We need a portable collaborative welding robot arm for small fabrication shops and site crews, whose work is often too big to bring to a robot. One person carries it to the job, fixes it to the steel, teaches it the seam and works beside it. We'll sell about 200 a year through welding dealers. They do the repairs too, so whatever wears or fails has to come out on a bench with ordinary tools. It's a middle-priced product: cost matters, but not more than staying in service.

It carries 7 kg at the tool flange, torch included, with the centre of mass within 60 mm of the flange face. The flange should reach at least 550 mm from the shoulder, with the torch at any angle. Every joint should do 120°/s or better, and it should return to a taught point within 0.2 mm. Arm, foot and torch together stay under 25 kg. It must fix to clean, dry, flat steel 12 mm or thicker without drilling, welding or power, and stay put in an emergency stop at full reach and load. If the power goes, the arm stays up. Between jobs it must park on a floor or bench that isn't steel. Expect spatter and grinding dust. Keep welding current out of the arm, and keep its own wiring inside. We'll certify to ISO 10218-1.

The flange is ISO 9409-1-50-4-M6. The torch is our usual gas-cooled 350 A one, with a 42 mm barrel and a 33 mm cable conduit. The cabinet exists: 48 V, 1 kW, short peaks of 30 A, on a cable with an M20 plug. We're a small robot builder with a machine shop and a fitting bench. We can pay for patterns and a few small moulds, not for big hard tooling, and two fitters build every arm.

**Design reasoning**

**What the load asks of each joint**

1. The worst case is the arm stretched out level. The links are 318 and 230 mm. The wrist adds √(92² + 134²) = 163 mm to a load 60 mm beyond the flange. So 7 kg acts at 0.71 m from the shoulder: 7 × 9.81 × 0.71 = 49 N m. With the arm's own weight I estimate 86 N m at the shoulder, 42 at the elbow and 13.5 at the first wrist joint.

2. The torch and its bracket weigh about 2.5 kg and hang further out than 60 mm. At 0.30 m from the first wrist joint they ask 2.5 × 9.81 × 0.30 = 7.4 N m, so the 7 kg case still governs.

**Six axes, three joint sizes**

3. A carriage on a rail is lighter, but it can't turn the torch round a corner. Any torch angle at any point takes five axes, and a sixth turns the torch's bent neck clear of the work. I use an offset wrist, in which one housing serves all three wrist joints.

4. One joint size throughout would save parts, but the large reducer and motor weigh 1.2 kg more than the wrist's. Three of them out at 0.548 m add 3.6 × 9.81 × 0.548 = 19 N m, which takes the shoulder to 105 N m against its 100 rated. One size smaller fails too: a size 20 reducer takes 64 N m on average, and the shoulder needs 86. That gives:
   - base and shoulder: size 25, 121:1, motor 1.2 N m, rated 100 N m, 155 peak, 150°/s
   - elbow: size 20, 101:1, motor 0.72 N m, rated 50, 80 peak, 180°/s
   - wrists: size 14, 101:1, motor 0.22 N m, rated 14, 36 peak, 180°/s

   The motors have little torque to spare: 1.2 × 121 = 145 N m at the shoulder before losses. At the 70 % usual for such a reducer that leaves 102 for the 100 rated, so the output torque has to be measured, and a stronger motor chosen if it falls short. Strain wave reducers are short, hollow and free of backlash, and each comes with the crossed roller bearing that carries the link.

5. Spring-closed brakes hold the arm when power goes. Through the reducers they give 121 N m at the shoulder, 71 at the elbow and 30 at each wrist, all above the standing load. With the foot level the base bears no weight, so its brake gives only 60 N m and a stop slews the foot less.

6. For 0.2 mm, each joint has a second encoder on its output. One step of 19 bits is 0.0007°, or 0.009 mm at 0.71 m. The twist between the two encoders, with the motor current, also senses contact with a person.

**Links that a fitter can take apart**

7. Housings are A356 sand castings, machined where they mate. Round the large motors the cable way is 91 mm across and the mouth only 83, so a core makes it easily and a straight cutter can't. Patterns suit 200 a year; a die doesn't.

8. The arm tubes are 6061, 78 and 58 mm outside with 5 mm walls. At the shoulder's 155 N m peak the upper one sees 155,000 / 19,700 = 8 MPa, about 10 across its screw holes, so stiffness decides. An equally stiff steel tube has a wall near 1.5 mm, which gives an M4 thread two turns.

9. Links plug together on spigots with rings of 12 to 16 radial screws, reached from outside. An index pin lets each go on one way only. Output flanges are 7075; the other turned and milled aluminium pieces are 6061.

10. White caps in flame-retardant PC-ABS close the joints. There are 1,200 a year in three sizes, which pays for three small moulds.

**Holding on to steel without power**

11. Clamps need an edge, and a plate's middle has none. Electromagnets let go in a power cut. I use two lever-switched permanent magnets, each with a fixed and a turning NdFeB disc 44 × 18 mm in a mild steel pole housing. Two pads of 800 mm² at an estimated 1.77 T give B²A/2μ₀ = 2.0 kN a magnet.

12. The lever must be pushed down 2.5 mm before it turns, and locks at both ends. A Hall switch in each magnet keeps the drives off until both are on.

13. Stainless rails tie the magnets, about 310 mm apart, to a milled foot plate; two levelling feet carry its rear. An 8 mm steel plate, 376 × 370 mm, is the parking stand.

**Welding current, dust and wires**

14. A 3 mm phenolic sheet, glass laminate bushes and ceramic dowels insulate the pedestal from the foot.

15. Foam rings running on PTFE close the turning seams, and silicone gaskets close the caps.

16. Two supply wires and one signal cable run from joint to joint through hollow shafts. Grommets at both ends of each wire tube but the last, which is empty, make them twist between the two and not at a plug. The torch cable stays outside in two holders, so it can be changed alone.

17. A cranked bracket sets the torch to one side, so that its bent neck brings the nozzle's end back to within 11 mm of the last axis, 354 mm beyond the flange. With 12 mm of wire out the arc is about 20 mm off that axis, so turning the last joint moves it on a small circle.

**Making**

- Sand cast and machined: pedestal, four housing types, elbow bend.
- Turned: arm tubes, flanges, shafts and wire tubes; the steel running surfaces are hardened and ground.
- Milled: foot plate, pole housings, magnet covers, rear plates, bracket and clamp.
- Laser cut: rails and lead channels (then bent), parking plate, insulating sheet, gaskets and seals.
- Moulded: caps and grommets.
- Bought: reducers, motors, brakes, encoders, bearings, magnets, levers, plugs and torch.

**Assembly and repair**

1. Press in the bearings and the output's dowel before shaft and reducer meet, so their press force doesn't pass through a bearing's balls or the reducer's thin cup.
2. Lower the reducer, shaft and rotor into the housing as one set. Add output flange, wire tube, brake, encoders and drive board.
3. Build the magnets, rails, foot plate and lead channels; bolt on the insulated pedestal.
4. Screw base and shoulder together on the bench, where a driver reaches the whole ring, then set them on the pedestal.
5. Add upper arm, elbow, forearm and wrists, closing the cable plug in each arm tube.
6. Close the caps; fit bracket, torch and conduit.

For repair, a cap comes off with six screws and the drive board with three more, once the leads to its port are unsoldered and the contacts of the wire tube's leads are out of their plug housing, which is too wide for the hole in the board. The code rings are held by a low-strength compound, so they can be drawn off to reach the brake and to let the shaft out forward with its bearings.

**Check against the brief**

- 7 kg payload: to be tested. Holding still, the estimated loads are 86 of 100, 42 of 50 and 13.5 of 14 N m. The longer upper arm asked for below takes the shoulder to 98, so its motor's heat and its brake's stop must be measured. The first wrist joint has only 4 % in hand, before the torch cable's pull and any acceleration. Its average load over a weld has to be worked out with both; above 14 N m it needs a larger reducer.
- Reach 550 mm: met, 318 + 230 + 92 = 640 mm with the flange facing down.
- Any torch angle at that reach: missed. Facing back toward the base, the flange gets only to √(548² − 92²) − 74 = 466 mm. The upper arm tube must grow by 83 mm (√(631² − 92²) − 74 = 550); the elbow has too little in hand for a longer forearm. With the load and about 8 kg of arm beyond that tube, this adds 15 × 9.81 × 0.083 = 12 N m at the shoulder. But with the elbow folded to its 150°, the first wrist joint would then stay √(401² + 230² − 2 × 401 × 230 × cos 30°) = 232 mm from the shoulder, and the weld beside the foot brings it to 182. How the arm still gets at such near seams has to be worked out first, so the model keeps the 318 mm link, and can't be released with it. The joints turn ±175° and the elbow ±150°. There are no hard stops; the controller limits travel.
- 120°/s: met, 150 and 180.
- 0.2 mm: to be tested.
- 25 kg: to be tested. Without the parking plate a tally link by link comes to 23.9 kg. The longer upper arm (0.3) and the taller pedestal (0.1) would make it 24.3. That is close, so the first arm gets weighed.
- Grip in a stop: to be tested. I estimate 150 N m against tipping where 105 is needed, and 93 to 110 against slewing where 50 to 64 is. The base's brake sets that last figure: one of 0.7 N m would ask 70 to 90, and 93 against 90 is no margin, so it has 0.5 (90 × 0.5 / 0.7 = 64). A third magnet would hold too, but its 1.6 kg takes the arm with the longer link and the taller pedestal to 25.9. The softer brake lets the base swing 1.4 times as far in a stop, which has to be measured before the speed beside a person is set. The drives can exceed the grip, so the controller keeps its moves under two thirds of it. Oily steel holds far less and must be wiped. These sums are for the 318 mm link, and have to be done again for the longer one and the taller pedestal.
- Parking: missed. The arm stands safely only when folded. The loose plate is no anchor: a stop with the arm stretched out would tip it. The plate therefore needs pegs that let the foot down in one place only, and one of them must open a switch in the foot that keeps the drives off. Where pegs, switch and its lead go has to be worked out. The model, which still welds on that plate, has none of them, and can't be released without them.
- Arm stays up without power: met with the foot level. On upright steel the base's 60 N m brake could face 86, and 98 with the longer upper arm. An accelerometer on the base's drive board therefore keeps the drives off when the foot tilts by more than 10°, where the base bears 86 × sin 10° = 15 N m. Whether the arm must also work on steeper steel is still to be asked of the buyer; that would take a stronger base brake, and so more grip.
- Supply: all joints at rated torque and speed give 813 W before losses, so the controller caps the sum to stay within 1 kW, and limits peaks to 30 A.
- Flange: met. Its rim is turned down to the standard's 63 mm; at the wrist's 66 a tool could centre only in the recess. Torch and plug: met, with a 42 mm bore in the clamp, 33.4 mm in the conduit holders and an M20 socket. Arm wiring inside: met; in the foot, the Hall switches' leads would lie open under the plate, so each runs in a folded steel channel. The last 14 mm to its switch, and the short gap at the plate's middle, need a glass-fibre sleeve, which isn't in the model yet.
- Spatter, dust and insulation: to be tested. ISO 10218-1: to be assessed. With no hard stops, the controller's travel limits must be shown to be safety-rated, and so must its contact sensing.
- Bench repair: to be tried with a dealer. The motor's front bearing and the grease seal beside it come off the shaft only after the bonded rotor. They are sold with shaft, bearing flange, rotor and the whole reducer, whose parts are matched, as one exchange set, which makes the repair dearer. The stator is bonded into its housing: a way to get a burnt one out on a bench has to be found, or the two must be sold together. Cost: not costed. Two fitters for 200 arms a year: not shown until the assembly is timed.
- Room over the magnet levers: missed. The shoulder passes 5 mm over them, which is no room for a finger. The magnets are switched only with the arm at rest. The pedestal must grow by 20 mm, for the 25 mm that a finger needs, and the shoulder's travel has to be worked out with it. Swung 117° down from upright, the shoulder puts the elbow 35 mm into a floor level with the foot, and still 15 mm with the taller pedestal; yet at an edge or on a stand that travel is of use. The model has neither the taller pedestal nor such limits, and can't be released without them.

design.py (build123d, millimetres) builds the pieces and their assembly, and ends with product, the parts list, where each made piece names the folder of its shop programs. Its other words: bodies: what moves as one, the first standing still; joins: how the copies of a body hold; joints: a tree, each at 0 in the pose drawn; stops: copies that meet at the end of a range; couples: gears, screws, belts and cables; springs: their two ends; cables: drawn only; order: each copy with the way it comes from, and how far; show: about six seconds of the product at work; yearly: how many are made in a year; spec: the ratings, loads, sizes and flows of such a product; drives: what moves each axis; tools: tool points with their payload. Part 1 of 4:

FILE: design.py
"""Portable six-axis collaborative welding arm on a switchable magnetic foot."""

import functools
import math
from collections import defaultdict
from dataclasses import dataclass, replace

from build123d import *


# ---------------------------------------------------------------- pose and links
BASE_TURN, SHOULDER_TURN, ELBOW_TURN = 57, 180, 91
WRIST_TURNS = (-136.5, -84.5, 140)
UPPER_ARM, FOREARM = 318, 230
SEAM = 2  # gap between a housing and the link on its output
LEAD_IN = 0.5
PLAY = 0.04  # off the shaft, for spigots and bonded seats
GROUND_PLAY = 0.01  # for the pilots that centre the wave generator, and the bearing rings that slide
DOWEL, DOWEL_DEPTH, DOWEL_SLIP = (4, 10), 5, 0.02  # a dowel is pressed into one piece; its hole in the other is reamed so much larger

# ---------------------------------------------------------------- threads
# Screws are set with medium threadlocker, but for those of the caps, whose plastic it would craze
PITCH = {2: 0.4, 2.5: 0.45, 3: 0.5, 4: 0.7, 5: 0.8, 6: 1, 8: 1.25, 20: 1.5}
CORE = {2: 1.6, 2.5: 2.05, 3: 2.5, 4: 3.3, 5: 4.2, 6: 5, 8: 6.8, 20: 18.5}
CLEARANCE = {2: 2.4, 2.5: 2.9, 3: 3.4, 4: 4.5, 5: 5.5, 6: 6.6, 8: 9}
HEAD = {2: 3.8, 2.5: 4.5, 3: 5.5, 4: 7, 5: 8.5, 6: 10, 8: 13}
KEY = {2: 1.5, 2.5: 2, 3: 2.5, 4: 3, 5: 4, 6: 5, 8: 6}
COUNTERBORE = {4: 8, 5: 9, 6: 11}
COUNTERSINK = {3: 7.2, 4: 9.5}
SUNK_HEAD = 2.24  # diameters across an ISO 10642 head
POINT = 0.3  # diameters that a drill's point is long
REAMER_ROOM = 0.6  # a blind reamed hole is drilled so much deeper than its pin goes


@dataclass(frozen=True)
class Port:
    """A socket with a ring of radial screws."""
    d: float
    bore: float
    depth: float
    screws: int
    thread: float
    screw_length: float
    phase: float = 0

    @property
    def angles(self):
        return [self.phase + 360 * k / self.screws for k in range(self.screws)]

    @property
    def index(self):
        """Where the index pin lies, between two screws."""
        return self.phase - 180 / self.screws

    @property
    def mark(self):
        return self.index - 90


LARGE_PORT = Port(d=100, bore=90, depth=15, screws=16, thread=4, screw_length=12)
ELBOW_PORT = Port(d=90, bore=80, depth=15, screws=12, thread=4, screw_length=12, phase=15)
TUBE_PORT = Port(d=90, bore=78, depth=15, screws=14, thread=4, screw_length=12)
WRIST_PORT = Port(d=66, bore=58, depth=10, screws=12, thread=3, screw_length=10, phase=15)
NECK_STEP, PORT_SHOULDER = 1.5, 3  # the ring stands proud of the cast neck; the spigot stops on the shoulder
# A pin in each spigot enters a slot in its socket, so a link goes on one way only; the spigots are set with flange sealant
INDEX_PIN, INDEX_PROUD, INDEX_AT, INDEX_SLOT = (3, 6), 1.2, 4, (3.1, 1, 6)  # the slot's width, its straight beyond the bore, its depth
MARK, MARK_Z = (2, 0.3), 3  # a dot on each side of a joint's seam: they line up at its zero


@dataclass(frozen=True)
class Plug:
    """A side-entry socket on a drive board, with its plug in it. It lies along a radius, or so far to the left of it."""
    angle: float
    start: float
    length: float
    width: float
    height: float
    side: float = 0

    @property
    def end(self):
        return self.start + self.length


@dataclass(frozen=True)
class Train:
    """What lies on a joint's axis. z runs from the seam toward the cap; pairs are (from, to)."""
    name: str
    reducer_h: float
    race_h: float
    wave: tuple  # where its hub starts, where its bearing starts, where it ends
    wave_bore: float
    wave_circle: float
    wave_thread: float
    wave_screw: float
    shaft_d: float
    shaft_bore: float
    shaft_flange: tuple  # diameter, thickness
    shaft_flat: float
    ring_seat: float  # diameter of the shaft under the motor's code ring
    plate: float
    seal: tuple  # bore, outside, width
    bearing: str
    bearing_size: tuple  # outside, width, outside of the inner ring
    retainer: tuple  # the front bearing's spiral ring: diameter and width of its groove, its thickness, its radial wall
    spring: tuple  # the rear bearing's wave spring, of three waves: its strip, its free height
    stator: tuple
    bulkhead: tuple
    brake: tuple  # diameter, height, thickness of its ears, length of its screws
    code_ring: float
    tube: tuple  # outside, bore
    tube_seal: tuple  # outside, width
    tube_bearing: str
    tube_bearing_size: tuple  # bore, outside, width, outside of the inner ring
    web: float
    output_dowel: tuple
    post_circle: float
    post_thread: float
    arms: tuple  # width of the rear plate's three arms, radius between them
    heat_boss: tuple  # radius at which it lies under the bridge, length, width
    board_d: float
    riser: float  # radius at which the motor's leads pass the board
    lead_hole: tuple  # in the brake's rim: radius at which it lies, diameter
    lead_slot: tuple  # in the bulkhead, which the motor's plug passes: radius at which it lies, length, width
    chain_plug: Plug
    motor_plug: Plug
    signal_plug: Plug
    supply_pins: tuple  # of the soldered port leads: radius at which they lie, pitch, hole
    motor_pins: tuple
    wires: tuple  # diameters of the supply wires, the signal cable and the motor's three wires
    bend: float

    @property
    def shaft_start(self):
        return self.wave[0] - self.shaft_flange[1]

    @property
    def front_bearing(self):
        return self.reducer_h + SEAL_LIP[1] + self.seal[2] + SEAL_ROOM

    @property
    def retainer_z(self):
        return self.front_bearing + self.bearing_size[1]

    @property
    def rear_bearing(self):
        return self.bulkhead[0] - SPRING_ROOM

    @property
    def brake_top(self):
        return self.bulkhead[1] + self.brake[1]

    @property
    def shaft_end(self):
        """Flush with the face of the motor's code ring."""
        return self.brake_top + RUNNING_GAP + CODE_RING

    @property
    def reader(self):
        return self.shaft_end + READ_GAP + SENSOR[1]

    @property
    def rear_face(self):
        return self.reader + READER_T

    @property
    def output_ring(self):
        """The face of the output's code ring."""
        return self.rear_face + SENSOR[1] + READ_GAP

    @property
    def neck(self):
        """Of the output's code ring, where the bearing lies round it."""
        start = self.output_ring + CODE_RING + RUNNING_GAP
        return start, start + self.tube_bearing_size[2]

    @property
    def rear_top(self):
        return self.rear_face + REAR_T

    @property
    def board(self):
        return self.rear_top + POST_H

    @property
    def tube_start(self):
        return OUTPUT_FACE - self.web - TUBE_COLLAR

    @property
    def lead_pitch(self):
        """Of the chain's three leads, which lie side by side."""
        return (self.wires[0] + self.wires[1] + 0.4) / 2


POST_ANGLES, PORT_ANGLE, MOTOR_ANGLE, CHAIN_ANGLE = (60, 180, 300), 0, 120, 240
BRIDGE_ANGLE = POST_ANGLES[0]
# Everything inside the joints is laid out from catalogue sizes
LARGE_TRAIN = Train("Large", reducer_h=43, race_h=12, wave=(27, 33, 42), wave_bore=29, wave_circle=35, wave_thread=3, wave_screw=10,
                    shaft_d=25, shaft_bore=19, shaft_flange=(42, 5), shaft_flat=11.5, ring_seat=22.5, plate=4, seal=(28, 35, 4),
                    bearing="6805", bearing_size=(37, 7, 28.8), retainer=(38.1, 0.8, 0.64, 2.2), spring=(0.3, 2.5), stator=(54.5, 80.5), bulkhead=(81.5, 90), brake=(54, 12, 2, 8),
                    code_ring=44, tube=(18, 15), tube_seal=(25, 4), tube_bearing="6704", tube_bearing_size=(20, 27, 4, 22.3), web=6, output_dowel=(4, 10),
                    post_circle=62, post_thread=3, arms=(24, 20), heat_boss=(17.5, 7, 18), board_d=70, riser=33.5, lead_hole=(26.5, 6), lead_slot=(25, 17, 7),
                    chain_plug=Plug(CHAIN_ANGLE, 9, 30, 22, 9), motor_plug=Plug(MOTOR_ANGLE, 10.5, 17.5, 12, 5.5), signal_plug=Plug(MOTOR_ANGLE, 17, 10, 9, 5, 11.5),
                    supply_pins=(30.5, 12, 2.2), motor_pins=(17.5, 4, 1.6), wires=(2.8, 2.3, 1.7), bend=8.5)
WRIST_TRAIN = Train("Wrist", reducer_h=29, race_h=8, wave=(17.5, 22.5, 28), wave_bore=18, wave_circle=22, wave_thread=2, wave_screw=8,
                    shaft_d=15, shaft_bore=11, shaft_flange=(27, 4), shaft_flat=7, ring_seat=13, plate=3, seal=(17, 22, 3),
                    bearing="6802", bearing_size=(24, 5, 17.9), retainer=(24.8, 0.7, 0.53, 1.9), spring=(0.25, 1.8), stator=(37.5, 56.5), bulkhead=(57.5, 64), brake=(33, 10, 1.5, 6),
                    code_ring=30, tube=(10, 8.4), tube_seal=(15, 3), tube_bearing="6701", tube_bearing_size=(12, 18, 4, 14), web=4, output_dowel=(3, 8),
                    post_circle=39, post_thread=2.5, arms=(16, 14), heat_boss=(), board_d=49, riser=23, lead_hole=(19, 4), lead_slot=(17.5, 11, 5.5),
                    chain_plug=Plug(CHAIN_ANGLE, 7, 21, 19, 5.6), motor_plug=Plug(MOTOR_ANGLE, 8.5, 11, 8, 4.5), signal_plug=Plug(MOTOR_ANGLE, 7.5, 10, 9, 5, 9),
                    supply_pins=(22, 5, 1.7), motor_pins=(11.5, 2, 0.9), wires=(2, 2.3, 1), bend=7)
BOARD, BOARD_SCREW, BOARD_CORNER = 1.6, 5, 1
BOARD_TURN = 30  # the boards are drawn with a post on their y axis
NOTCH, CORE_ROW, LATCH = 3, 3.5, 0.6  # the notch's floor lies so far inside the motor's leads, the signal cores so far inside the supply pins; a plug's latch
# The reader lies between the two code rings, with a sensor on each side over a band of two tracks 6 wide
CODE_RING, RING_HUB, READER_T, READER_RIM, SENSOR, READ_GAP = 2, 4, 0.8, 2, (5, 0.8), 0.4
RUNNING_GAP = 0.5  # along the axis, between what turns and what stands
OUTPUT_FACE, OUTPUT_PILOT = -3, 2.5  # the reducer's output stands out of the housing, into the flange's recess
CUP_BOSS, CUP_WALL = 3, 0.8  # of a flexspline, whose teeth are left off
TUBE_COLLAR, TUBE_GLUE = 2, 0.06
WAVE_SCREWS, CAP_SCREWS, CAP_PHASE = 4, 6, 30
CAP_STEP, CAP_DRAFT, CAP_EDGE = 2, 1, 3
BOSS_GRIP, BOSS_PRESS = 3, 0.04  # a steel sleeve in each boss of a cap bears the screw's load; the boss grips it for this length
GASKET_T, GASKET_GAP = 1.5, 1.2  # under a cap's rim; the cap's sleeves seat on the housing and leave it this gap
REAR_T, POST_H, EAR_EDGE, EAR_SCREW, SEAT_LEAD = 10.5, 3, 2.5, (2.5, 10), 0.3  # the rear plate
REAR_PLAY = 0.15  # of its milled pilot; the bearing and the reader share the plate, so it adds no angle error
PAD_T, PAD_GAP = 1, 0.8  # thermal pad between its boss and the board
# A grommet grips the chain's leads at each end of a wire tube, so that they twist only between the two
GROMMET_L, GROMMET_FLANGE, GROMMET_PRESS, GROMMET_GRIP = 2.4, 1, 1.04, 0.8  # its body is 4 % over its hole, and its slot 20 % under the leads
# In each seam a ring of closed-cell foam, squeezed 30 %, runs on a ring of PTFE
FOAM_T, SLIDE_T, SEAL_PLAY, SEAL_INSET = 2, 0.6, 0.4, 0.5
END_TURNS, AIR_GAP, STATOR_STOP = 4, 0.5, 0.6  # the stator's laminations stop on a step so wide, which keeps its end turns off the bulkhead
END_TURN_FLARE = 2  # the end turns stand back so far from the stator's bore, round the nose of the bearing flange
SEAL_LIP, SEAL_ROOM = (1, 0.5), 0.5  # width and thickness of the lip that the shaft seal is pressed against; a seal's seat is so much deeper than the seal
BEARING_PRESS = 0.01  # the front bearing's seat is M7, and both motor bearings have C3 clearance
# The front bearing lies between a shoulder and a spiral ring, which take the wave generator's thrust either way: 125 N at the most
NOSE, RETAINER_PLAY = 2, 0.05  # the hub's nose is so thick, and stands so far past the bearing
BALL_ROW = (1.5, 0.4)  # width and depth of a bearing's groove
SPRING_ROOM, SPRING_PRESS = 1, 0.2  # the rear bearing slides in its seat, and a wave spring behind it preloads both
REGISTER = (1, 2)  # width and height of the reducer's rim, which centres the bearing flange
RING_GLUE = 0.02  # off the shaft: the motor's code ring slides on to a shoulder, where a retaining compound of low strength holds it, and can be drawn off
RING_CORD, RING_GROOVE = 1, (1.4, 0.78)  # O-rings in the reducer's faces: cord; width and depth of the groove
LINK_PLUG, LINK_PLUG_SUNK = (9, 22, 40), 15  # the chain parts at the outer end of each arm tube


@dataclass(frozen=True)
class Joint:
    """One size of joint module."""
    name: str
    train: Train
    output: Port
    d: float
    length: float
    cap: float
    cap_wall: float
    port_z: float
    reducer_d: float
    race_d: float
    gear_set: tuple  # diameter of the flexspline's cup, length of the set
    case_screws: tuple  # circle, number, thread, length
    output_screws: tuple
    stator_d: float
    rotor_d: float
    cup: tuple  # (radius, z) of the wall round reducer and stator, toward the port
    relief: float  # radius of the cored cable way round the motor
    mouth: float
    cap_screws: tuple  # circle, thread, length
    sleeve: tuple  # bore, outside
    dish: float
    ratio: int

    @property
    def top(self):
        return self.length - CAP_STEP + self.cap

    @property
    def spigot(self):
        """The step that centres the cap."""
        return self.d - 2 * self.cap_wall + 0.6

    @property
    def step(self):
        """Where the cap's gasket lies."""
        return self.length - CAP_STEP - GASKET_GAP

    @property
    def seat(self):
        return self.train.reducer_h + self.train.plate

    @property
    def register(self):
        return self.reducer_d - 2 * REGISTER[0]


LARGE = Joint("Large", LARGE_TRAIN, LARGE_PORT, d=100, length=112, cap=24, cap_wall=2.5, port_z=52, reducer_d=85, race_d=63, gear_set=(63.5, 34),
              case_screws=(76, 12, 4, 50), output_screws=(42, 8, 6, 14), stator_d=68, rotor_d=40,
              cup=((46.5, 51), (43, 61), (38.5, 65)), relief=45.5, mouth=83, cap_screws=(90, 3, 25), sleeve=(3.3, 4.5), dish=64, ratio=121)
ELBOW = Joint("Elbow", LARGE_TRAIN, ELBOW_PORT, d=90, length=112, cap=24, cap_wall=2.5, port_z=52, reducer_d=78, race_d=56, gear_set=(50.8, 29),
              case_screws=(69, 8, 4, 50), output_screws=(42, 8, 5, 14), stator_d=60, rotor_d=37,
              cup=((43, 51), (39.5, 61), (34.5, 65)), relief=41, mouth=73, cap_screws=(80, 3, 25), sleeve=LARGE.sleeve, dish=54, ratio=101)
WRIST = Joint("Wrist", WRIST_TRAIN, WRIST_PORT, d=66, length=84, cap=20, cap_wall=2, port_z=46, reducer_d=56, race_d=40, gear_set=(35.6, 23.5),
              case_screws=(49, 6, 3, 35), output_screws=(28, 6, 4, 10), stator_d=43, rotor_d=24,
              cup=((31.5, 36), (29, 43), (25.5, 47)), relief=0, mouth=52, cap_screws=(57, 2.5, 20), sleeve=(2.7, 3.5), dish=37, ratio=101)
MOUTH_LIP = 12  # length of the thick rim that takes the cap screws
BASE_FACE, SHOULDER_FACE, ELBOW_FACE, WRIST_FACE = 68, 68, 64, 44  # from a housing's axis to the face of its port
BEND_CENTRE, BEND_FACE, BEND_WALL = 46, 56, 4.5
UPPER_TUBE_BORE, FOREARM_TUBE_BORE = 68, 48
UPPER_TUBE = UPPER_ARM - SHOULDER_FACE - ELBOW_FACE + 2 * TUBE_PORT.depth
FOREARM_TUBE = FOREARM - BEND_FACE - WRIST_FACE + 2 * WRIST_PORT.depth
COLLAR_D, COLLAR_H, COLLAR_EDGE = 92, 5, 1  # a collar closes the seam at each end of the upper arm tube

# ---------------------------------------------------------------- foot
PLATE_SIZE, PLATE_T, PLATE_R, PLATE_AT, PLATE_TURN = (376, 370), 8, 10, (20, -30), 60
RAIL_FACE, RAIL_T, RAIL_Z, RAIL_HALF, RAIL_END = 101, 5, (PLATE_T + 1, PLATE_T + 39), 111, 64
RAIL_BEND, RAIL_BEND_R, RAIL_CORNER = 30, 8, 5
RAIL_SLOT, RAIL_WINDOW, RAIL_SCREW_Z = (9, 92, 5), (22, 12, 2), PLATE_T + 20  # slot from, to, width; window length, height, radius
STAR, SIDE_RAIL_TAIL = (0, 120, 240), 48  # the side rails end behind the pedestal
FOOT_TOP, FOOT_T, FOOT_FLAT, FOOT_PLAY = RAIL_Z[1] + 4, 12, 95, 0.2
LUG, LUG_PITCH = (44, 20, 18), 28
LUG_R = RAIL_FACE - RAIL_T - LUG[1] / 2
MAGNET_ALONG = 32  # from a rail's bend to the middle of a magnet
MAGNET_R = RAIL_HALF * math.cos(math.radians(RAIL_BEND)) + RAIL_FACE * math.sin(math.radians(RAIL_BEND)) + MAGNET_ALONG
MAGNET_W = 2 * (RAIL_FACE * math.cos(math.radians(RAIL_BEND)) - RAIL_HALF * math.sin(math.radians(RAIL_BEND)) - RAIL_T)
MAGNET_L, MAGNET_H, MAGNET_CORNER, SIDE_PITCH = 84, 40, 20, 42
RAIL_DOWELS = (18, 11)  # two dowels, on a diagonal, take the shear between a side rail and its magnet
DOWEL_SLOT_W, DOWEL_SLOT_STRAIGHT = DOWEL[0] + PLAY, 1  # the outer one lies in a slot of the rail, which points at the inner one
COVER_T, COVER_EDGE, COVER_SCREWS = 12, 1, (56, 32)
POLE_BORE, POLE_FLOOR, FLUTE, FLUTE_DEPTH = 44.3, 2, 12, 4  # blind, and clear of a disc at the top of its tolerance; the webs at the flutes are thin, so little flux passes them
POLE_GAP, POLE_RELIEF = 48, 1  # leaves two pads of 800 mm2, which grip thick steel with about 2 kN, and keeps the magnets off the hot work
DISC_D, DISC_H, WEAR_T = 44, 18, 0.5
DISC_FLAT, SET_SCREW = 21, (5, 12)  # the fixed disc has a flat at its north pole, which a set screw holds toward the inner pad
WEAR_Z = POLE_FLOOR + DISC_H
DISC_TOP = WEAR_Z + WEAR_T + DISC_H
# A Hall switch in the housing's inner end closes while the turning disc's north pole faces it, that is, while the magnet is on
# It is screwed back and locked where it closes only within 40 degrees of the dead point, so a half-thrown lever doesn't enable the drives
HALL_SWITCH, HALL_GAP, HALL_LEAD, FOOT_LEAD_HOLE = (8, 30), 5, 2.3, 12
LEAD_CHANNEL, LEAD_CHANNEL_T, LEAD_CHANNEL_SCREWS = (16, 108, 20, 10), 1, ((30, 5), (80, 5))  # from, to, width, height; its screws lie beside the lead
# Push to turn: a spring lifts the driver's stop pin into a pocket at each end of its groove
PUSH, DRIVER_D, DRIVER_T = 2.5, 36, 4
DRIVER_Z = DISC_TOP + PUSH
DRIVER_TOP = DRIVER_Z + DRIVER_T
PIN, STOP_PIN_R = (5, 10), 13.5
STOP_PIN, STOP_PIN_PRESS = (6, 4.5), 0.025  # its head, whose shoulder bears on the driver; its ground shank is so much over the reamed hole
LOCK_SPRING, LOCK_SPRING_HOLE = (1, 6, 9, 20), (6.5, 14)  # wire, outside, active coils, free length; its hole in the stem
LOCK_SPRING_L = PUSH + LOCK_SPRING_HOLE[1]
STEM_D, STEM_TOP, CROSS_PIN_Z, CROSS_PIN = 12, 76, 66, (4, 16)
STEM_RING, STEM_GROOVE = (9.5, 1.5), (9.6, 48.5, 50.5)  # greased O-ring on the stem, squeezed 20 %, against dust; its groove's diameter and flanks
PAST_DEAD_POINT, STOP_GROOVE = 15, (7, 2.4, 5)  # width and depth of the groove, depth of its pockets
SWITCH_TRAVEL = 180 + PAST_DEAD_POINT
LEVER_TURN, LEVER_RISE, LEVER_Z, LEVER_L, LEVER_D = 55, 9, 80, 68, 16  # the shoulder passes 5 over a lever at any setting
# The drive pins lie on the turning disc's pole line, the north one further out, so the disc goes in one way only
DISC_NORTH = 180 - LEVER_TURN - PAST_DEAD_POINT
DRIVE_PINS = ((13.5, DISC_NORTH), (9, DISC_NORTH + 180))
LEVEL_FEET, LEVEL_FOOT_H = ((-48, 82), (48, 82)), 52

# ---------------------------------------------------------------- pedestal
INSULATOR_T, PEDESTAL_H, PEDESTAL_TURN = 3, 54, 150
FLANGE, FLANGE_R, FLANGE_T, FLANGE_CIRCLE, SPOT_D, SPOT_DEPTH = 120, 20, 8, 132, 18, 0.5  # four M8 on PCD 132
PEDESTAL_BODY, PEDESTAL_ROOM = (105, 103), 93
RIB_T, RIB_OFFSET, RIB_FOOT, DRAFT, CAST_FILLET = 4, 12.5, 68, 2, 2
PAD_W, PAD_FACE, SOCKET_Z, SOCKET_THREAD = 30, 55, 24, 20  # M20 x 1.5
BUSH, WASHER = (10, 16, 2), (8.4, 16, 1.6)  # sleeve, collar, collar height of the glass laminate bush; the steel washer on it
FOOT_DOWEL, FOOT_DOWEL_PRESS, FOOT_DOWEL_CIRCLE = (6, 12), 0.012, 106  # two ceramic dowels, ground to m6, locate the pedestal and keep it insulated
FOOT_SLOT_W, FOOT_DOWEL_SEAT = FOOT_DOWEL[0] + PLAY, FOOT_DOWEL[1] - DOWEL_DEPTH - INSULATOR_T + 0.5  # one lies in a slot of the pedestal, which points at the other; depth of slot and hole
PLUG_ELBOW, PLUG_TURN, PLUG_DROP, PLUG_OUTLET, BOOT_L = 88, 60, 19, 46, 88

# ---------------------------------------------------------------- tool
TOOL_FACE, TOOL_LINE, TOOL_ROOM = 28, 15, (48, 16)
ISO_RIM, ISO_CIRCLE, ISO_RECESS, ISO_RECESS_DEPTH, ISO_DOWEL, ISO_PHASE = 63, 50, 31.5, 6, 6, 45  # ISO 9409-1-50-4-M6
HUB_T, HUB_PILOT, ARM_SCREWS, ARM_DOWELS = 16, 3, (0, 18), (-8, 9)
ARM_T, ARM_ANGLE, ARM_ROOT, ARM_KNEE, ARM_BROW = 16, 45, (-21, 25), (60, 90), (97, 99)
ARM_TOE, ARM_BLEND = 7, 4  # the root's sharp end is cut back so far; the flanks blend into the hub with this radius
BLEND_LAND = 1  # the blend ends on a land instead of a feather edge
RECESS, RECESS_AT, RECESS_DEPTH = (76, 17, 6), (38, 83), 3
TORCH_AT, TORCH_TILT = (160, 122), 15.5
CLAMP_BORE, CLAMP_L, CLAMP_W, CLAMP_BACK, CLAMP_SPLIT, CLAMP_GAP, CLAMP_TOP = 42, 36, 64, -39, -25, 1, 29
CLAMP_SCREWS, CLAMP_SEAT, CLAMP_BEVEL, CLAMP_NOSE = (53, 19), -12, 4, ((17, 24), (CLAMP_TOP, 11))
TANG_L, TANG_SCREWS = 35, ((-66, 10), (-49, -7), (-49, 12))
TANG_DOWELS = ((-66, 0), (-45, 2.5))
TORCH_PIN_PROUD = 4  # a dowel in the clamp's base enters the torch's index hole, and sets its roll and its height
NECK_D, NECK_START, NECK_STRAIGHT, NECK_R, NECK_BEND, NECK_END = 19, 71, 83, 70, 39, 51
HOLDER_L, NOZZLE_L, NOZZLE_D = 14, 61, 21
CUFF_END, SLEEVE_L, SLEEVE_D, SLEEVE_PITCH = -44, 150, 40, 6
ARCH = ((-102, 57, -300), (-1, 0.15, -0.33))  # where the sleeve ends, past the crown of the conduit's arch, and its heading there

# ---------------------------------------------------------------- conduit
CONDUIT_D = 33
BAND_T, BAND_BOSS, BOSS_W = 2, 6, 22
UPPER_BAND, FOREARM_BAND = (155, 22, 160), (92, 18, 190)  # from the joint before it, width, where its bolt lies
UPPER_HOLDER_TURN = -90
SADDLE, SADDLE_KEY, SADDLE_FLOOR, STRAP_T, STRAP_PITCH = (34, 60, 28), 2, 6.5, 10, 49
STRAP_RIM, STRAP_WAIST = 4, 2.5
BAIL_R, BAIL_WIRE, BAIL_Z = 29, 2.5, -11


# ================================================================ features
@dataclass(frozen=True)
class Drilling:
    """A drilled hole. depth is that of the full diameter; a tapped one is drawn at the major diameter."""
    at: tuple
    along: tuple
    d: float
    depth: float
    thread: float = 0
    thread_depth: float = 0
    sink: float = 0
    counterbore: tuple = ()
    reamed: bool = False
    through: bool = False


UP, DOWN, OUT, IN = (0, 0, 1), (0, 0, -1), (1, 0, 0), (-1, 0, 0)
STANDING = (Align.CENTER, Align.CENTER, Align.MIN)


def polar(r, angle, z=0):
    return (r * math.cos(math.radians(angle)), r * math.sin(math.radians(angle)), z)


def circle_of(d, count, z, phase=0):
    return [polar(d / 2, phase + 360 * k / count, z) for k in range(count)]


def grid_of(x, y, z):
    return [(i * x / 2, j * y / 2, z) for i in (-1, 1) for j in (-1, 1)]


def tapped(at, along, thread, depth, through=False):
    if through:
        return Drilling(at, along, CORE[thread], depth, thread, depth, through=True)
    return Drilling(at, along, CORE[thread], depth + round(2.2 * PITCH[thread], 1), thread, depth)


def cleared(at, along, thread, depth, counterbore=0):
    return Drilling(at, along, CLEARANCE[thread], depth, counterbore=(COUNTERBORE[thread], counterbore) if counterbore else (), through=True)


def doweled(at, along, d, depth, slip=False, through=False):
    return Drilling(at, along, d + slip * DOWEL_SLIP, depth, reamed=True, through=through)


def outline(points, plane=Plane.XZ):
    with BuildSketch(plane) as sketch:
        Polygon(*points, align=None)
    return sketch.sketch


def ring_outline(bore, outside, z0, z1):
    return outline([(bore / 2, z0), (outside / 2, z0), (outside / 2, z1), (bore / 2, z1)])


@functools.cache
def hole_shape(h):
    """The room of a hole along +z."""
    r, above = (h.thread or h.d) / 2, -0.01
    if h.sink:
        mouth = [(0, above), (h.sink / 2, above), (h.sink / 2, 0), (r, h.sink / 2 - r)]
    elif h.counterbore:
        mouth = [(0, above), (h.counterbore[0] / 2, above), (h.counterbore[0] / 2, h.counterbore[1]), (r, h.counterbore[1])]
    else:
        mouth = [(0, above), (r, above)]
    core = [(r, h.thread_depth), (h.d / 2, h.thread_depth)] if h.thread and not h.through else []
    depth = h.depth + REAMER_ROOM * h.reamed
    end = [(r, h.depth - above), (0, h.depth - above)] if h.through else [(h.d / 2, depth), (0, depth + POINT * h.d)]
    with BuildPart() as room:
        revolve(outline(mouth + core + end), Axis.Z)
    return room.part


def drilled(holes):
    return [Plane(h.at, z_dir=h.along) * hole_shape(replace(h, at=(), along=())) for h in holes]


def ring_holes(port, frame):
    """Countersunk radial holes of a socket whose face lies at the frame's origin and looks along its +z."""
    wall = (port.d - port.bore) / 2 + 0.5
    return [Drilling(tuple((frame * Pos(polar(port.d / 2, a, -port.depth / 2))).position), direction(frame, polar(-1, a)),
                     CLEARANCE[port.thread], wall, sink=COUNTERSINK[port.thread], through=True) for a in port.angles]


def spigot_holes(port, z, depth, through=False):
    """The tapped radial holes of the spigot that goes into that socket."""
    return [tapped(polar(port.bore / 2, a, z), polar(-1, a), port.thread, depth, through) for a in port.angles]


def index_hole(port, angle, z, wall=0):
    """The seat of a spigot's index pin; it goes through a wall, if one is given."""
    return doweled(polar(port.bore / 2, angle, z), polar(-1, angle), INDEX_PIN[0], wall or INDEX_PIN[1] - INDEX_PROUD, through=bool(wall))


def index_slot_ends(port):
    """Centres of the two ends of a socket's slot, in the socket's frame."""
    return [polar(port.bore / 2 + out, port.index) for out in (-INDEX_PIN[0], INDEX_SLOT[1])]


def index_slot(port, frame):
    with BuildPart() as room:
        with BuildSketch():
            SlotArc(Edge.make_line(*index_slot_ends(port)), INDEX_SLOT[0])
        extrude(amount=INDEX_SLOT[2], dir=DOWN)
    return frame * room.part


def zero_mark(d, angle, z, frame=Location()):
    return Drilling(tuple((frame * Pos(polar(d / 2, angle, z))).position), direction(frame, polar(-1, angle)), *MARK)


def socket_holes(port, frame):
    """The ring of a socket, with the zero mark if it can sit on a joint's output."""
    return ring_holes(port, frame) + ([] if port == TUBE_PORT else [zero_mark(port.d, port.mark, -port.depth / 2, frame)])


def direction(frame, vector):
    return tuple(round(v, 9) for v in (frame * Pos(vector)).position - frame.position)


def socket_outline(port, face, way=1):
    """(radius, height) of a socket's bore, from its face at that height down to its shoulder."""
    return [(port.bore / 2 + LEAD_IN, face), (port.bore / 2, face - way * LEAD_IN), (port.bore / 2, face - way * port.depth)]


def port_frame(face, z):
    return Pos(face, 0, z) * Rot(0, 90, 0)


def neck_outline(port, face, z):
    back = face - port.depth
    return outline([(0, z), (0, z + port.d / 2 - NECK_STEP), (back - NECK_STEP, z + port.d / 2 - NECK_STEP), (back, z + port.d / 2), (face, z + port.d / 2), (face, z)])


def port_axis(z):
    return Axis((0, 0, z), (1, 0, 0))


# ================================================================ joint housings
def case_points(j, z):
    circle, count, _, _ = j.case_screws
    return circle_of(circle, count, z, 180 / count)


def case_head(j):
    return j.case_screws[2] + 0.5


def cap_points(j, z):
    return circle_of(j.cap_screws[0], CAP_SCREWS, z, CAP_PHASE)


def cap_head(j):
    return j.top - j.cap_screws[1] - 0.5


def housing_front_holes(j):
    _, _, thread, length = j.case_screws
    return [tapped(p, UP, thread, case_head(j) + length - j.seat + 1.5 * PITCH[thread] + 0.05) for p in case_points(j, j.seat)]


def ear_points(j, z):
    return [polar(j.cap_screws[0] / 2, a, z) for a in POST_ANGLES]


def post_points(t, z):
    return [polar(t.post_circle / 2, a, z) for a in POST_ANGLES]


def housing_rear_holes(j):
    t, (_, thread, length) = j.train, j.cap_screws
    wall = t.bulkhead[1] - t.bulkhead[0]
    blind = t.post_circle + t.post_thread > j.stator_d
    return [*(tapped(p, DOWN, thread, j.length - cap_head(j) + length + 1) for p in cap_points(j, j.length)),
            *(tapped(p, DOWN, EAR_SCREW[0], j.length - t.rear_top + EAR_SCREW[1] + 1) for p in ear_points(j, j.length)),
            *(tapped(p, DOWN, t.post_thread, t.brake[3] - t.brake[2] + 0.8 if blind else wall, not blind) for p in post_points(t, t.bulkhead[1]))]


def housing_holes(j, port, face, zero):
    """zero: how far the housing is turned on its output at the joint's zero."""
    return [*housing_front_holes(j), *housing_rear_holes(j), *socket_holes(port, port_frame(face, j.port_z)), zero_mark(j.d, j.output.mark - zero, MARK_Z)]


def lead_slot_ends(t):
    r, length, width = t.lead_slot
    return [tuple(Vector(r, side * (length - width) / 2, t.bulkhead[1]).rotate(Axis.Z, MOTOR_ANGLE)) for side in (-1, 1)]


def housing_bores(j):
    """(diameter, depth from the seam) of the reducer's seat, the stator's seat, the room for its end turns, the bearing's seat and its lip."""
    t = j.train
    outside, width, _ = t.bearing_size
    return [(j.reducer_d, j.seat), (j.stator_d, t.stator[1] - END_TURNS), (j.stator_d - 2 * STATOR_STOP, t.bulkhead[0]),
            (outside + GROUND_PLAY, t.bulkhead[0] + width), (outside - 3, t.bulkhead[1])]


def rear_room(j, end, stock=0):
    """(radius, z) of the room behind the bulkhead, with the cable way round the motor."""
    floor, mouth = j.train.bulkhead[1] + stock, j.mouth / 2 - stock
    if not j.relief:
        return [(0, floor), (mouth, floor), (mouth, end), (0, end)]
    cup, start = j.cup[-1]
    lip = j.length - MOUTH_LIP + stock
    return [(0, floor), (cup, floor), (cup, start + 2), (cup + 2, start), (j.relief - 2, start), (j.relief, start + 2),
            (j.relief, lip - j.relief + mouth), (mouth, lip), (mouth, end), (0, end)]


def port_room(j, port, end, floor):
    """The cored way from the port to the room behind the bulkhead."""
    with BuildPart() as room:
        with Locations(port_frame(0, j.port_z)):
            Cylinder(port.bore / 2 - PORT_SHOULDER, end, align=STANDING)
        revolve(outline([(0, 0), (j.cup[0][0], 0), *j.cup, (j.cup[-1][0], floor), (0, floor)]), Axis.Z, mode=Mode.SUBTRACT)
    return room.part


def housing(j, port, face, zero=0):
    t, step = j.train, j.spigot / 2
    bores, z = [(j.reducer_d / 2 + LEAD_IN, 0)], LEAD_IN
    for k, (d, depth) in enumerate(housing_bores(j)):
        bores += ([(d / 2 + LEAD_IN, z), (d / 2, z + LEAD_IN)] if k in (1, 3) else [(d / 2, z)]) + [(d / 2, depth)]
        z = depth
    with BuildPart() as part:
        revolve(outline([(0, 0), (j.d / 2, 0), (j.d / 2, j.step), (step, j.step), (step, j.length), (0, j.length)]), Axis.Z)
        revolve(neck_outline(port, face, j.port_z), port_axis(j.port_z))
        revolve(outline([(0, 0), *bores, (0, z)]), Axis.Z, mode=Mode.SUBTRACT)
        revolve(outline(rear_room(j, j.length)), Axis.Z, mode=Mode.SUBTRACT)
        add(port_room(j, port, face, t.bulkhead[1]), mode=Mode.SUBTRACT)
        revolve(outline([(face, j.port_z), *((x, j.port_z + r) for r, x in socket_outline(port, face)), (face - port.depth, j.port_z)]), port_axis(j.port_z), mode=Mode.SUBTRACT)
        with BuildSketch(Plane.XY.offset(t.bulkhead[0])):
            SlotArc(Edge.make_line(*(p[:2] for p in lead_slot_ends(t))), t.lead_slot[2])
        extrude(amount=t.bulkhead[1] - t.bulkhead[0], dir=UP, mode=Mode.SUBTRACT)
        add(index_slot(port, port_frame(face, j.port_z)), mode=Mode.SUBTRACT)
        add(drilled(housing_holes(j, port, face, zero)), mode=Mode.SUBTRACT)
    return part.part


def make_base_housing():
    return housing(LARGE, LARGE_PORT, BASE_FACE)


def make_shoulder_housing():
    return housing(LARGE, TUBE_PORT, SHOULDER_FACE, SHOULDER_TURN)


def make_elbow_housing():
    return housing(ELBOW, TUBE_PORT, ELBOW_FACE)


def make_wrist_housing():
    return housing(WRIST, WRIST_PORT, WRIST_FACE)


OUTPUT_SOCKET = Pos(0, 0, SEAM) * Rot(180, 0, 0)  # the socket of a piece that sits on a joint's output, in that piece


def dome_outline(points, r):
    """The points, closed by a quarter round of radius r about the centre of the elbow bend."""
    with BuildSketch(Plane.XZ) as sketch:
        with BuildLine():
            Polyline((0, BEND_CENTRE + r), *points, (r, BEND_CENTRE))
            CenterArc((0, BEND_CENTRE), r, 0, 90)
        make_face()
    return sketch.sketch


def bend_room(start, end):
    """The cored room of the elbow bend."""
    throat, r, floor = ELBOW_PORT.bore / 2 - PORT_SHOULDER, ELBOW.d / 2 - BEND_WALL, SEAM + ELBOW_PORT.depth
    with BuildPart() as room:
        revolve(dome_outline([(0, start), (throat, start), (throat, floor + 3), (r, floor + 8)], r), Axis.Z)
        with Locations(port_frame(0, BEND_CENTRE)):
            Cylinder(WRIST_PORT.bore / 2 - PORT_SHOULDER, end, align=STANDING)
    return room.part


def bend_holes():
    return socket_holes(ELBOW_PORT, OUTPUT_SOCKET) + ring_holes(WRIST_PORT, port_frame(BEND_FACE, BEND_CENTRE))


def make_elbow_bend():
    with BuildPart() as part:
        revolve(dome_outline([(0, SEAM), (ELBOW.d / 2, SEAM)], ELBOW.d / 2), Axis.Z)
        revolve(neck_outline(WRIST_PORT, BEND_FACE, BEND_CENTRE), port_axis(BEND_CENTRE))
        add(bend_room(0, BEND_FACE), mode=Mode.SUBTRACT)
        revolve(outline([(0, SEAM), *socket_outline(ELBOW_PORT, SEAM, -1), (0, SEAM + ELBOW_PORT.depth)]), Axis.Z, mode=Mode.SUBTRACT)
        revolve(outline([(BEND_FACE, BEND_CENTRE), *((x, BEND_CENTRE + r) for r, x in socket_outline(WRIST_PORT, BEND_FACE)), (BEND_FACE - WRIST_PORT.depth, BEND_CENTRE)]),
                port_axis(BEND_CENTRE), mode=Mode.SUBTRACT)
        add([index_slot(ELBOW_PORT, OUTPUT_SOCKET), index_slot(WRIST_PORT, port_frame(BEND_FACE, BEND_CENTRE))], mode=Mode.SUBTRACT)
        add(drilled(bend_holes()), mode=Mode.SUBTRACT)
    return part.part


# ================================================================ turned pieces
def chamfered(points, corners, size=LEAD_IN):
    """A profile of (radius, z) with the corners of those numbers broken."""
    out = []
    for k, p in enumerate(points):
        if k in corners:
            out += [tuple(a + size * (b - a) / math.dist(p, q) for a, b in zip(p, q)) for q in (points[k - 1], points[(k + 1) % len(points)])]
        else:
            out.append(p)
    return out


def turned(profile, holes=()):
    with BuildPart() as part:
        revolve(outline(profile), Axis.Z)
        if holes:
            add(drilled(holes), mode=Mode.SUBTRACT)
    return part.part


def arm_tube_profile(port, bore, length):
    r = (port.bore - PLAY) / 2
    return chamfered([(bore / 2, 0), (r, 0), (r, length), (bore / 2, length)], (1, 2))


def arm_tube_pins(port, length):
    """(angle, z) of the index pins at a tube's two ends, which set its two joints parallel."""
    return [(port.index, port.depth - INDEX_AT), (-port.index, length - port.depth + INDEX_AT)]


def arm_tube_holes(port, bore, length):
    wall = (port.bore - bore) / 2 + 0.2
    return [*(h for z in (port.depth / 2, length - port.depth / 2) for h in spigot_holes(port, z, wall, through=True)),
            *(index_hole(port, angle, z, wall) for angle, z in arm_tube_pins(port, length))]


def make_upper_arm_tube():
    return turned(arm_tube_profile(TUBE_PORT, UPPER_TUBE_BORE, UPPER_TUBE), arm_tube_holes(TUBE_PORT, UPPER_TUBE_BORE, UPPER_TUBE))


def make_forearm_tube():
    return turned(arm_tube_profile(WRIST_PORT, FOREARM_TUBE_BORE, FOREARM_TUBE), arm_tube_holes(WRIST_PORT, FOREARM_TUBE_BORE, FOREARM_TUBE))


def tube_collar_profile():
    return chamfered([(TUBE_PORT.bore / 2, 0), (COLLAR_D / 2, 0), (COLLAR_D / 2, COLLAR_H), (TUBE_PORT.bore / 2, COLLAR_H)], (1, 2), COLLAR_EDGE)


def make_tube_collar():
    return turned(tube_collar_profile())


def tube_seat(t):
    """Diameter of the hole in the output flange that the wire tube is bonded in."""
    return t.tube[0] + 1


def output_flange_profile(j):
    r, hole, web = (j.output.bore - PLAY) / 2, tube_seat(j.train) / 2, OUTPUT_FACE - j.train.web
    top, end = OUTPUT_FACE + OUTPUT_PILOT, -SEAM - j.output.depth
    return chamfered([(hole, web), (j.dish / 2, web), (j.dish / 2, end), (r, end), (r, top), (j.race_d / 2, top), (j.race_d / 2, OUTPUT_FACE), (hole, OUTPUT_FACE)], (0, 2, 3, 5))


def output_points(j, z):
    return circle_of(*j.output_screws[:2], z)


def output_dowel_point(j, z):
    circle, count, _, _ = j.output_screws
    return polar(circle / 2, 180 / count, z)


def output_flange_holes(j):
    port = j.output
    grip = port.screw_length - (port.d - port.bore) / 2 + 0.3
    return [*(cleared(p, DOWN, j.output_screws[2], j.train.web) for p in output_points(j, OUTPUT_FACE)),
            doweled(output_dowel_point(j, OUTPUT_FACE), DOWN, j.train.output_dowel[0], j.train.web, slip=True, through=True),
            *spigot_holes(port, -SEAM - port.depth / 2, grip + 1.6 * PITCH[port.thread]), index_hole(port, port.index, -SEAM - INDEX_AT)]


def output_flange(j):
    return turned(output_flange_profile(j), output_flange_holes(j))


def make_large_output_flange():
    return output_flange(LARGE)


def make_elbow_output_flange():
    return output_flange(ELBOW)


def make_wrist_output_flange():
    return output_flange(WRIST)


def bearing_flange_profile(j):
    t, r, seat = j.train, (j.register - GROUND_PLAY) / 2, j.train.bearing_size[0]
    hub, nose, bore = seat / 2 + t.plate, seat / 2 + NOSE, (seat - BEARING_PRESS) / 2
    neck, top = t.stator[0] - 1, t.retainer_z + NOSE
    seal, lip, stop = t.seal[1] / 2, t.seal[1] / 2 - SEAL_LIP[0], t.reducer_h + SEAL_LIP[1]
    return chamfered([(lip, t.reducer_h), (r, t.reducer_h), (r, j.seat), (hub, j.seat), (hub, neck), (nose, neck), (nose, top),
                      (bore, top), (bore, t.front_bearing), (seal, t.front_bearing), (seal, stop), (lip, stop)], (1, 6, 7, 9), 0.4)


def retainer_groove(t):
    """Its diameter and its two flanks."""
    d, width, thickness, _ = t.retainer
    flank = t.retainer_z + thickness + RETAINER_PLAY
    return d, flank - width, flank


def bearing_flange_holes(j):
    return [cleared(p, DOWN, j.case_screws[2], j.train.plate) for p in case_points(j, j.seat)]


def bearing_flange(j):
    with BuildPart() as part:
        revolve(outline(bearing_flange_profile(j)), Axis.Z)
        revolve(ring_outline(0, *retainer_groove(j.train)), Axis.Z, mode=Mode.SUBTRACT)
        add(drilled(bearing_flange_holes(j)), mode=Mode.SUBTRACT)
    return part.part


def make_large_bearing_flange():
    return bearing_flange(LARGE)


def make_elbow_bearing_flange():
    return bearing_flange(ELBOW)


def make_wrist_bearing_flange():
    return bearing_flange(WRIST)


SHAFT_TAIL = 0.1  # the tail is so much under the bearing seats


def shaft_rounds(t):
    """(diameter, from, to) of what is ground: the wave generator's pilot, the seal's hardened land, the k5 bearing seats and the code ring's seat."""
    return [(t.wave_bore - GROUND_PLAY, t.wave[0], t.wave[2] - 1), (t.seal[0], t.wave[2], t.front_bearing),
            (t.shaft_d, t.front_bearing, t.bulkhead[1] - 1), (t.ring_seat - RING_GLUE, t.shaft_end - RING_HUB, t.shaft_end)]


def tube_seal_span(t):
    start = t.shaft_start + SEAL_ROOM
    return start, start + t.tube_seal[1]


def motor_shaft_profile(t, stock=0):
    """The flange lies inside the flexspline's cup, and holds the wire tube's seal. stock: left on what is ground."""
    pilot, land, journal, seat = ([(d / 2 + stock, z0), (d / 2 + stock, z1)] for d, z0, z1 in shaft_rounds(t))
    bore, flange, tail = t.shaft_bore / 2, t.shaft_flange[0] / 2, (t.shaft_d - SHAFT_TAIL) / 2
    seal, floor = t.tube_seal[0] / 2, tube_seal_span(t)[1]
    return chamfered([(bore, floor), (seal, floor), (seal, t.shaft_start), (flange, t.shaft_start), (flange, t.wave[0]), *pilot, *land, *journal,
                      (tail, journal[1][1] + 0.5), (tail, seat[0][1]), *seat, (bore, t.shaft_end)], (2, 3, 8, 12, 14, 15), 0.3)


def wave_points(t, z):
    return circle_of(t.wave_circle, WAVE_SCREWS, z, 45)


def motor_shaft_holes(t):
    return [cleared(p, UP, t.wave_thread, t.shaft_flange[1]) for p in wave_points(t, t.shaft_start)]


def motor_shaft(t):
    with BuildPart() as part:
        revolve(outline(motor_shaft_profile(t)), Axis.Z)
        with Locations((t.shaft_flat, 0, t.bulkhead[1])):  # flat that drives the brake disc
            Box(t.shaft_d, t.shaft_d, t.shaft_end, align=(Align.MIN, Align.CENTER, Align.MIN), mode=Mode.SUBTRACT)
        add(drilled(motor_shaft_holes(t)), mode=Mode.SUBTRACT)
    return part.part


def make_large_motor_shaft():
    return motor_shaft(LARGE_TRAIN)


def make_wrist_motor_shaft():
    return motor_shaft(WRIST_TRAIN)

def tube_rounds(t):
    """(diameter, from, to) of what is ground: the seat in the output flange, the stem that the seal runs on, and the code ring's seat."""
    step = t.output_ring - 1
    return [(tube_seat(t) - TUBE_GLUE, OUTPUT_FACE - t.web, OUTPUT_FACE - 1), (t.tube[0], OUTPUT_FACE, step), (t.tube[0] - PLAY, step, sum(t.neck) / 2)]


def wire_tube_profile(t, stock=0):
    """stock: left on what is ground."""
    seat, stem, end = ([(d / 2 + stock, z0), (d / 2 + stock, z1)] for d, z0, z1 in tube_rounds(t))
    bore, collar, top = t.tube[1] / 2, t.tube[0] / 2 + TUBE_COLLAR, end[1][1]
    outside = [stem[0], (stem[0][0], top)] if stock else stem + end  # the step between them is only ground
    points = [(bore, t.tube_start), (collar, t.tube_start), (collar, seat[0][1]), *seat, *outside, (bore, top)]
    return chamfered(points, (0, len(points) - 2, len(points) - 1), 0.3)


def make_large_wire_tube():
    return turned(wire_tube_profile(LARGE_TRAIN))


def make_wrist_wire_tube():
    return turned(wire_tube_profile(WRIST_TRAIN))


# ================================================================ rear plates, caps and boards
def rear_plate_sketch(j):
    width, radius = j.train.arms
    with BuildSketch() as sketch:
        for angle in POST_ANGLES:
            Rectangle(j.d, width, rotation=angle, align=(Align.MIN, Align.CENTER))
        Circle(j.cap_screws[0] / 2 + EAR_EDGE, mode=Mode.INTERSECT)
        fillet(sketch.vertices().sort_by_distance((0, 0, 0))[:len(POST_ANGLES)], radius)
    return sketch.sketch


def heat_boss_sketch(t):
    at, length, width = t.heat_boss
    with BuildSketch() as sketch:
        with PolarLocations(at, 1, BRIDGE_ANGLE):
            RectangleRounded(length, width, 1)
    return sketch.sketch


def rear_plate_bores(t):
    """(diameter, from, to) of the room for the output's code ring, the bearing's seat, the relief over its inner ring and the grommet's seat."""
    outside, lip = t.tube_bearing_size[1], t.rear_top - GROMMET_L
    return [(t.code_ring + 2, t.rear_face, t.neck[0]), (outside - BEARING_PRESS, *t.neck), (outside - 2.5, t.neck[1], lip), (t.tube[1], lip, t.rear_top)]


def rear_plate_holes(j):
    t, past = j.train, 1.6 * PITCH[j.train.post_thread]
    return [*(tapped(p, DOWN, t.post_thread, BOARD_SCREW - BOARD + past) for p in post_points(t, t.board)),
            *(tapped(p, UP, t.post_thread, BOARD_SCREW - READER_T + past) for p in post_points(t, t.rear_face)),
            *(cleared(p, DOWN, EAR_SCREW[0], t.rear_top - j.length) for p in ear_points(j, t.rear_top))]


def rear_plate(j):
    """Carries the output ring's bearing, the encoder reader under it and the drive board on it, and leads the board's heat to the housing"""
    t = j.train
    seat, mouth, _ = rear_plate_bores(t)[1]
    with BuildPart() as part:
        extrude(Pos(0, 0, t.rear_face) * rear_plate_sketch(j), REAR_T, UP)
        revolve(ring_outline(j.mouth - REAR_PLAY, j.d, t.rear_face, j.length), Axis.Z, mode=Mode.SUBTRACT)  # pilot in the housing's mouth
        with Locations(*post_points(t, t.rear_top)):
            Cylinder(t.post_thread, POST_H, align=STANDING)
        if t.heat_boss:
            extrude(Pos(0, 0, t.rear_top) * heat_boss_sketch(t), POST_H - PAD_GAP, UP)
        for bore in rear_plate_bores(t):
            revolve(ring_outline(0, *bore), Axis.Z, mode=Mode.SUBTRACT)
        chamfer(part.edges().filter_by(GeomType.CIRCLE).filter_by(lambda e: abs(e.radius - seat / 2) + abs(e.arc_center.Z - mouth) < 0.001), SEAT_LEAD)
        add(drilled(rear_plate_holes(j)), mode=Mode.SUBTRACT)
    return part.part


def make_large_rear_plate():
    return rear_plate(LARGE)


def make_elbow_rear_plate():
    return rear_plate(ELBOW)


def make_wrist_rear_plate():
    return rear_plate(WRIST)


def lead_grommet(t):
    """Its flange lies on z = 0, and its body goes down into a hole of the wire tube's bore."""
    r, flange = GROMMET_PRESS * t.tube[1] / 2, t.tube[1] / 2 + GROMMET_FLANGE
    with BuildPart() as part:
        revolve(outline(chamfered([(0, -GROMMET_L), (r, -GROMMET_L), (r, 0), (flange, 0), (flange, GROMMET_FLANGE), (0, GROMMET_FLANGE)], (1,), 0.3)), Axis.Z)
        with BuildSketch():
            SlotCenterToCenter(2 * t.lead_pitch, GROMMET_GRIP * min(t.wires[:2]))
        extrude(amount=GROMMET_L, both=True, mode=Mode.SUBTRACT)
    return part.part


def make_large_lead_grommet():
    return lead_grommet(LARGE_TRAIN)


def make_wrist_lead_grommet():
    return lead_grommet(WRIST_TRAIN)


def flat_ring(bore, outside, thickness):
    with BuildPart() as part:
        with BuildSketch():
            Circle(outside / 2)
            Circle(bore / 2, mode=Mode.SUBTRACT)
        extrude(amount=thickness)
    return part.part


def seam_ring(j, thickness):
    return flat_ring(j.output.bore + SEAL_PLAY, j.d - 2 * SEAL_INSET, thickness)


def make_large_seam_seal():
    return seam_ring(LARGE, FOAM_T)


def make_elbow_seam_seal():
    return seam_ring(ELBOW, FOAM_T)


def make_wrist_seam_seal():
    return seam_ring(WRIST, FOAM_T)


def make_large_slide_ring():
    return seam_ring(LARGE, SLIDE_T)


def make_elbow_slide_ring():
    return seam_ring(ELBOW, SLIDE_T)


def make_wrist_slide_ring():
    return seam_ring(WRIST, SLIDE_T)


def cap_gasket(j):
    return flat_ring(j.spigot, j.d, GASKET_T)


def make_large_cap_gasket():
    return cap_gasket(LARGE)


def make_elbow_cap_gasket():
    return cap_gasket(ELBOW)


def make_wrist_cap_gasket():
    return cap_gasket(WRIST)


def cap_room(j):
    """The inside of a cap, between its screw bosses."""
    rim, slope, boss = j.length - CAP_STEP, math.tan(math.radians(CAP_DRAFT)), (j.cap_screws[0] - j.mouth) / 2 + j.cap_screws[1] / 3
    r, height = j.d / 2 + 0.5 - j.cap_wall, j.cap - j.cap_wall
    with BuildPart() as room:
        with Locations((0, 0, rim)):
            Cone(r, r - slope * height, height, align=STANDING)
        fillet(room.edges().sort_by(Axis.Z)[-1], 1)
        with Locations(*cap_points(j, j.length)):
            Cone(boss, boss + slope * height / 2, height, align=STANDING, mode=Mode.SUBTRACT)
    return room.part


def cap_body(j):
    """A cap before it is hollowed."""
    r, slope = j.d / 2 + 0.5, math.tan(math.radians(CAP_DRAFT))
    with BuildPart() as part:
        with Locations((0, 0, j.length - CAP_STEP)):
            Cone(r, r - slope * j.cap, j.cap, align=STANDING)
        fillet(part.edges().sort_by(Axis.Z)[-1], CAP_EDGE)
    return part.part


def cap_counterbores(j):
    thread, slope = j.cap_screws[1], math.tan(math.radians(CAP_DRAFT * 0.75))
    seat = HEAD[thread] / 2 + 0.15
    hole = turned([(0, cap_head(j)), (seat, cap_head(j)), (seat + slope * (thread + 1), j.top + 0.5), (0, j.top + 0.5)])
    return [Pos(p) * hole for p in cap_points(j, 0)]


def cap_sleeve_holes(j):
    """Straight where they grip, and drafted from there toward the inside."""
    r, grip, slope = (j.sleeve[1] - BOSS_PRESS) / 2, cap_head(j) - BOSS_GRIP, math.tan(math.radians(CAP_DRAFT * 0.75))
    hole = turned([(0, j.length - 0.01), (r + slope * (grip - j.length), j.length - 0.01), (r, grip), (r, cap_head(j)), (0, cap_head(j))])
    return [Pos(p) * hole for p in cap_points(j, 0)]


def cap(j):
    with BuildPart() as part:
        add(cap_body(j))
        add([cap_room(j), *cap_counterbores(j), *cap_sleeve_holes(j)], mode=Mode.SUBTRACT)
    return part.part


def make_large_cap():
    return cap(LARGE)


def make_elbow_cap():
    return cap(ELBOW)


def make_wrist_cap():
    return cap(WRIST)


def cap_sleeve_profile(j):
    bore, r, length = j.sleeve[0] / 2, j.sleeve[1] / 2, cap_head(j) - j.length
    return [(bore, 0), (r, 0), (r, length), (bore, length)]


def make_large_cap_sleeve():
    return turned(cap_sleeve_profile(LARGE))


def make_wrist_cap_sleeve():
    return turned(cap_sleeve_profile(WRIST))


def board_post_hole(t):
    return t.post_thread + 0.2


def power_pins(t, angle):
    """(outward, sideways, hole) of the heavy pins at that angle."""
    if angle == MOTOR_ANGLE:
        at, pitch, hole = t.motor_pins
        return [(at, k * pitch, hole) for k in (-1, 0, 1)]
    at, pitch, hole = t.supply_pins
    if angle == CHAIN_ANGLE:
        at, pitch = t.chain_plug.end - 5, t.chain_plug.width - 7
    return [(at, k * pitch / 2, hole) for k in (-1, 1)]


def round_board(t, pins=()):
    """A disc with a lobe under the chain's plug, and a notch for the leads of motor, brake and reader."""
    lobe, notch = t.chain_plug, t.motor_plug.width
    with BuildPart() as part:
        with BuildSketch() as sketch:
            Circle(t.board_d / 2)
            RectangleRounded(lobe.end, lobe.width, BOARD_CORNER, rotation=BOARD_TURN + CHAIN_ANGLE, align=(Align.MIN, Align.CENTER))
            on_rim = sketch.vertices().filter_by(lambda v: abs(math.hypot(v.X, v.Y) - t.board_d / 2) < 0.001)
            fillet(on_rim.sort_by(Axis.Y)[:2], BOARD_CORNER)
            Circle((t.tube[0] + 1) / 2, mode=Mode.SUBTRACT)
            with Locations(Rot(0, 0, BOARD_TURN + MOTOR_ANGLE) * Pos(t.riser - NOTCH, -notch / 2)):
                RectangleRounded(notch, t.board_d, BOARD_CORNER, align=(Align.MIN, Align.MIN), mode=Mode.SUBTRACT)
            with PolarLocations(t.post_circle / 2, len(POST_ANGLES), BOARD_TURN + POST_ANGLES[0]):
                Circle(board_post_hole(t) / 2, mode=Mode.SUBTRACT)
            for angle in pins:
                for u, v, hole in power_pins(t, angle):
                    with Locations(Rot(0, 0, BOARD_TURN + angle) * Pos(u, v)):
                        Circle(hole / 2, mode=Mode.SUBTRACT)
        extrude(amount=BOARD)
    return part.part


def make_large_drive_board():
    return round_board(LARGE_TRAIN, (PORT_ANGLE, MOTOR_ANGLE, CHAIN_ANGLE))


def make_wrist_drive_board():
    return round_board(WRIST_TRAIN, (PORT_ANGLE, MOTOR_ANGLE, CHAIN_ANGLE))


# ================================================================ bought parts of the joints
def ring(bore, outside, z0, z1):
    with BuildPart() as part:
        revolve(ring_outline(bore, outside, z0, z1), Axis.Z)
    return part.part


def o_ring(bore, cord):
    with BuildPart() as part:
        Torus((bore + cord) / 2, cord / 2)
    return part.part


def case_ring_bore(j):
    return j.race_d + 2


def output_ring_bore(t):
    return t.tube[0] + 6


def groove_outline(bore, z0, z1):
    return ring_outline(bore, bore + 2 * RING_GROOVE[0], z0, z1)
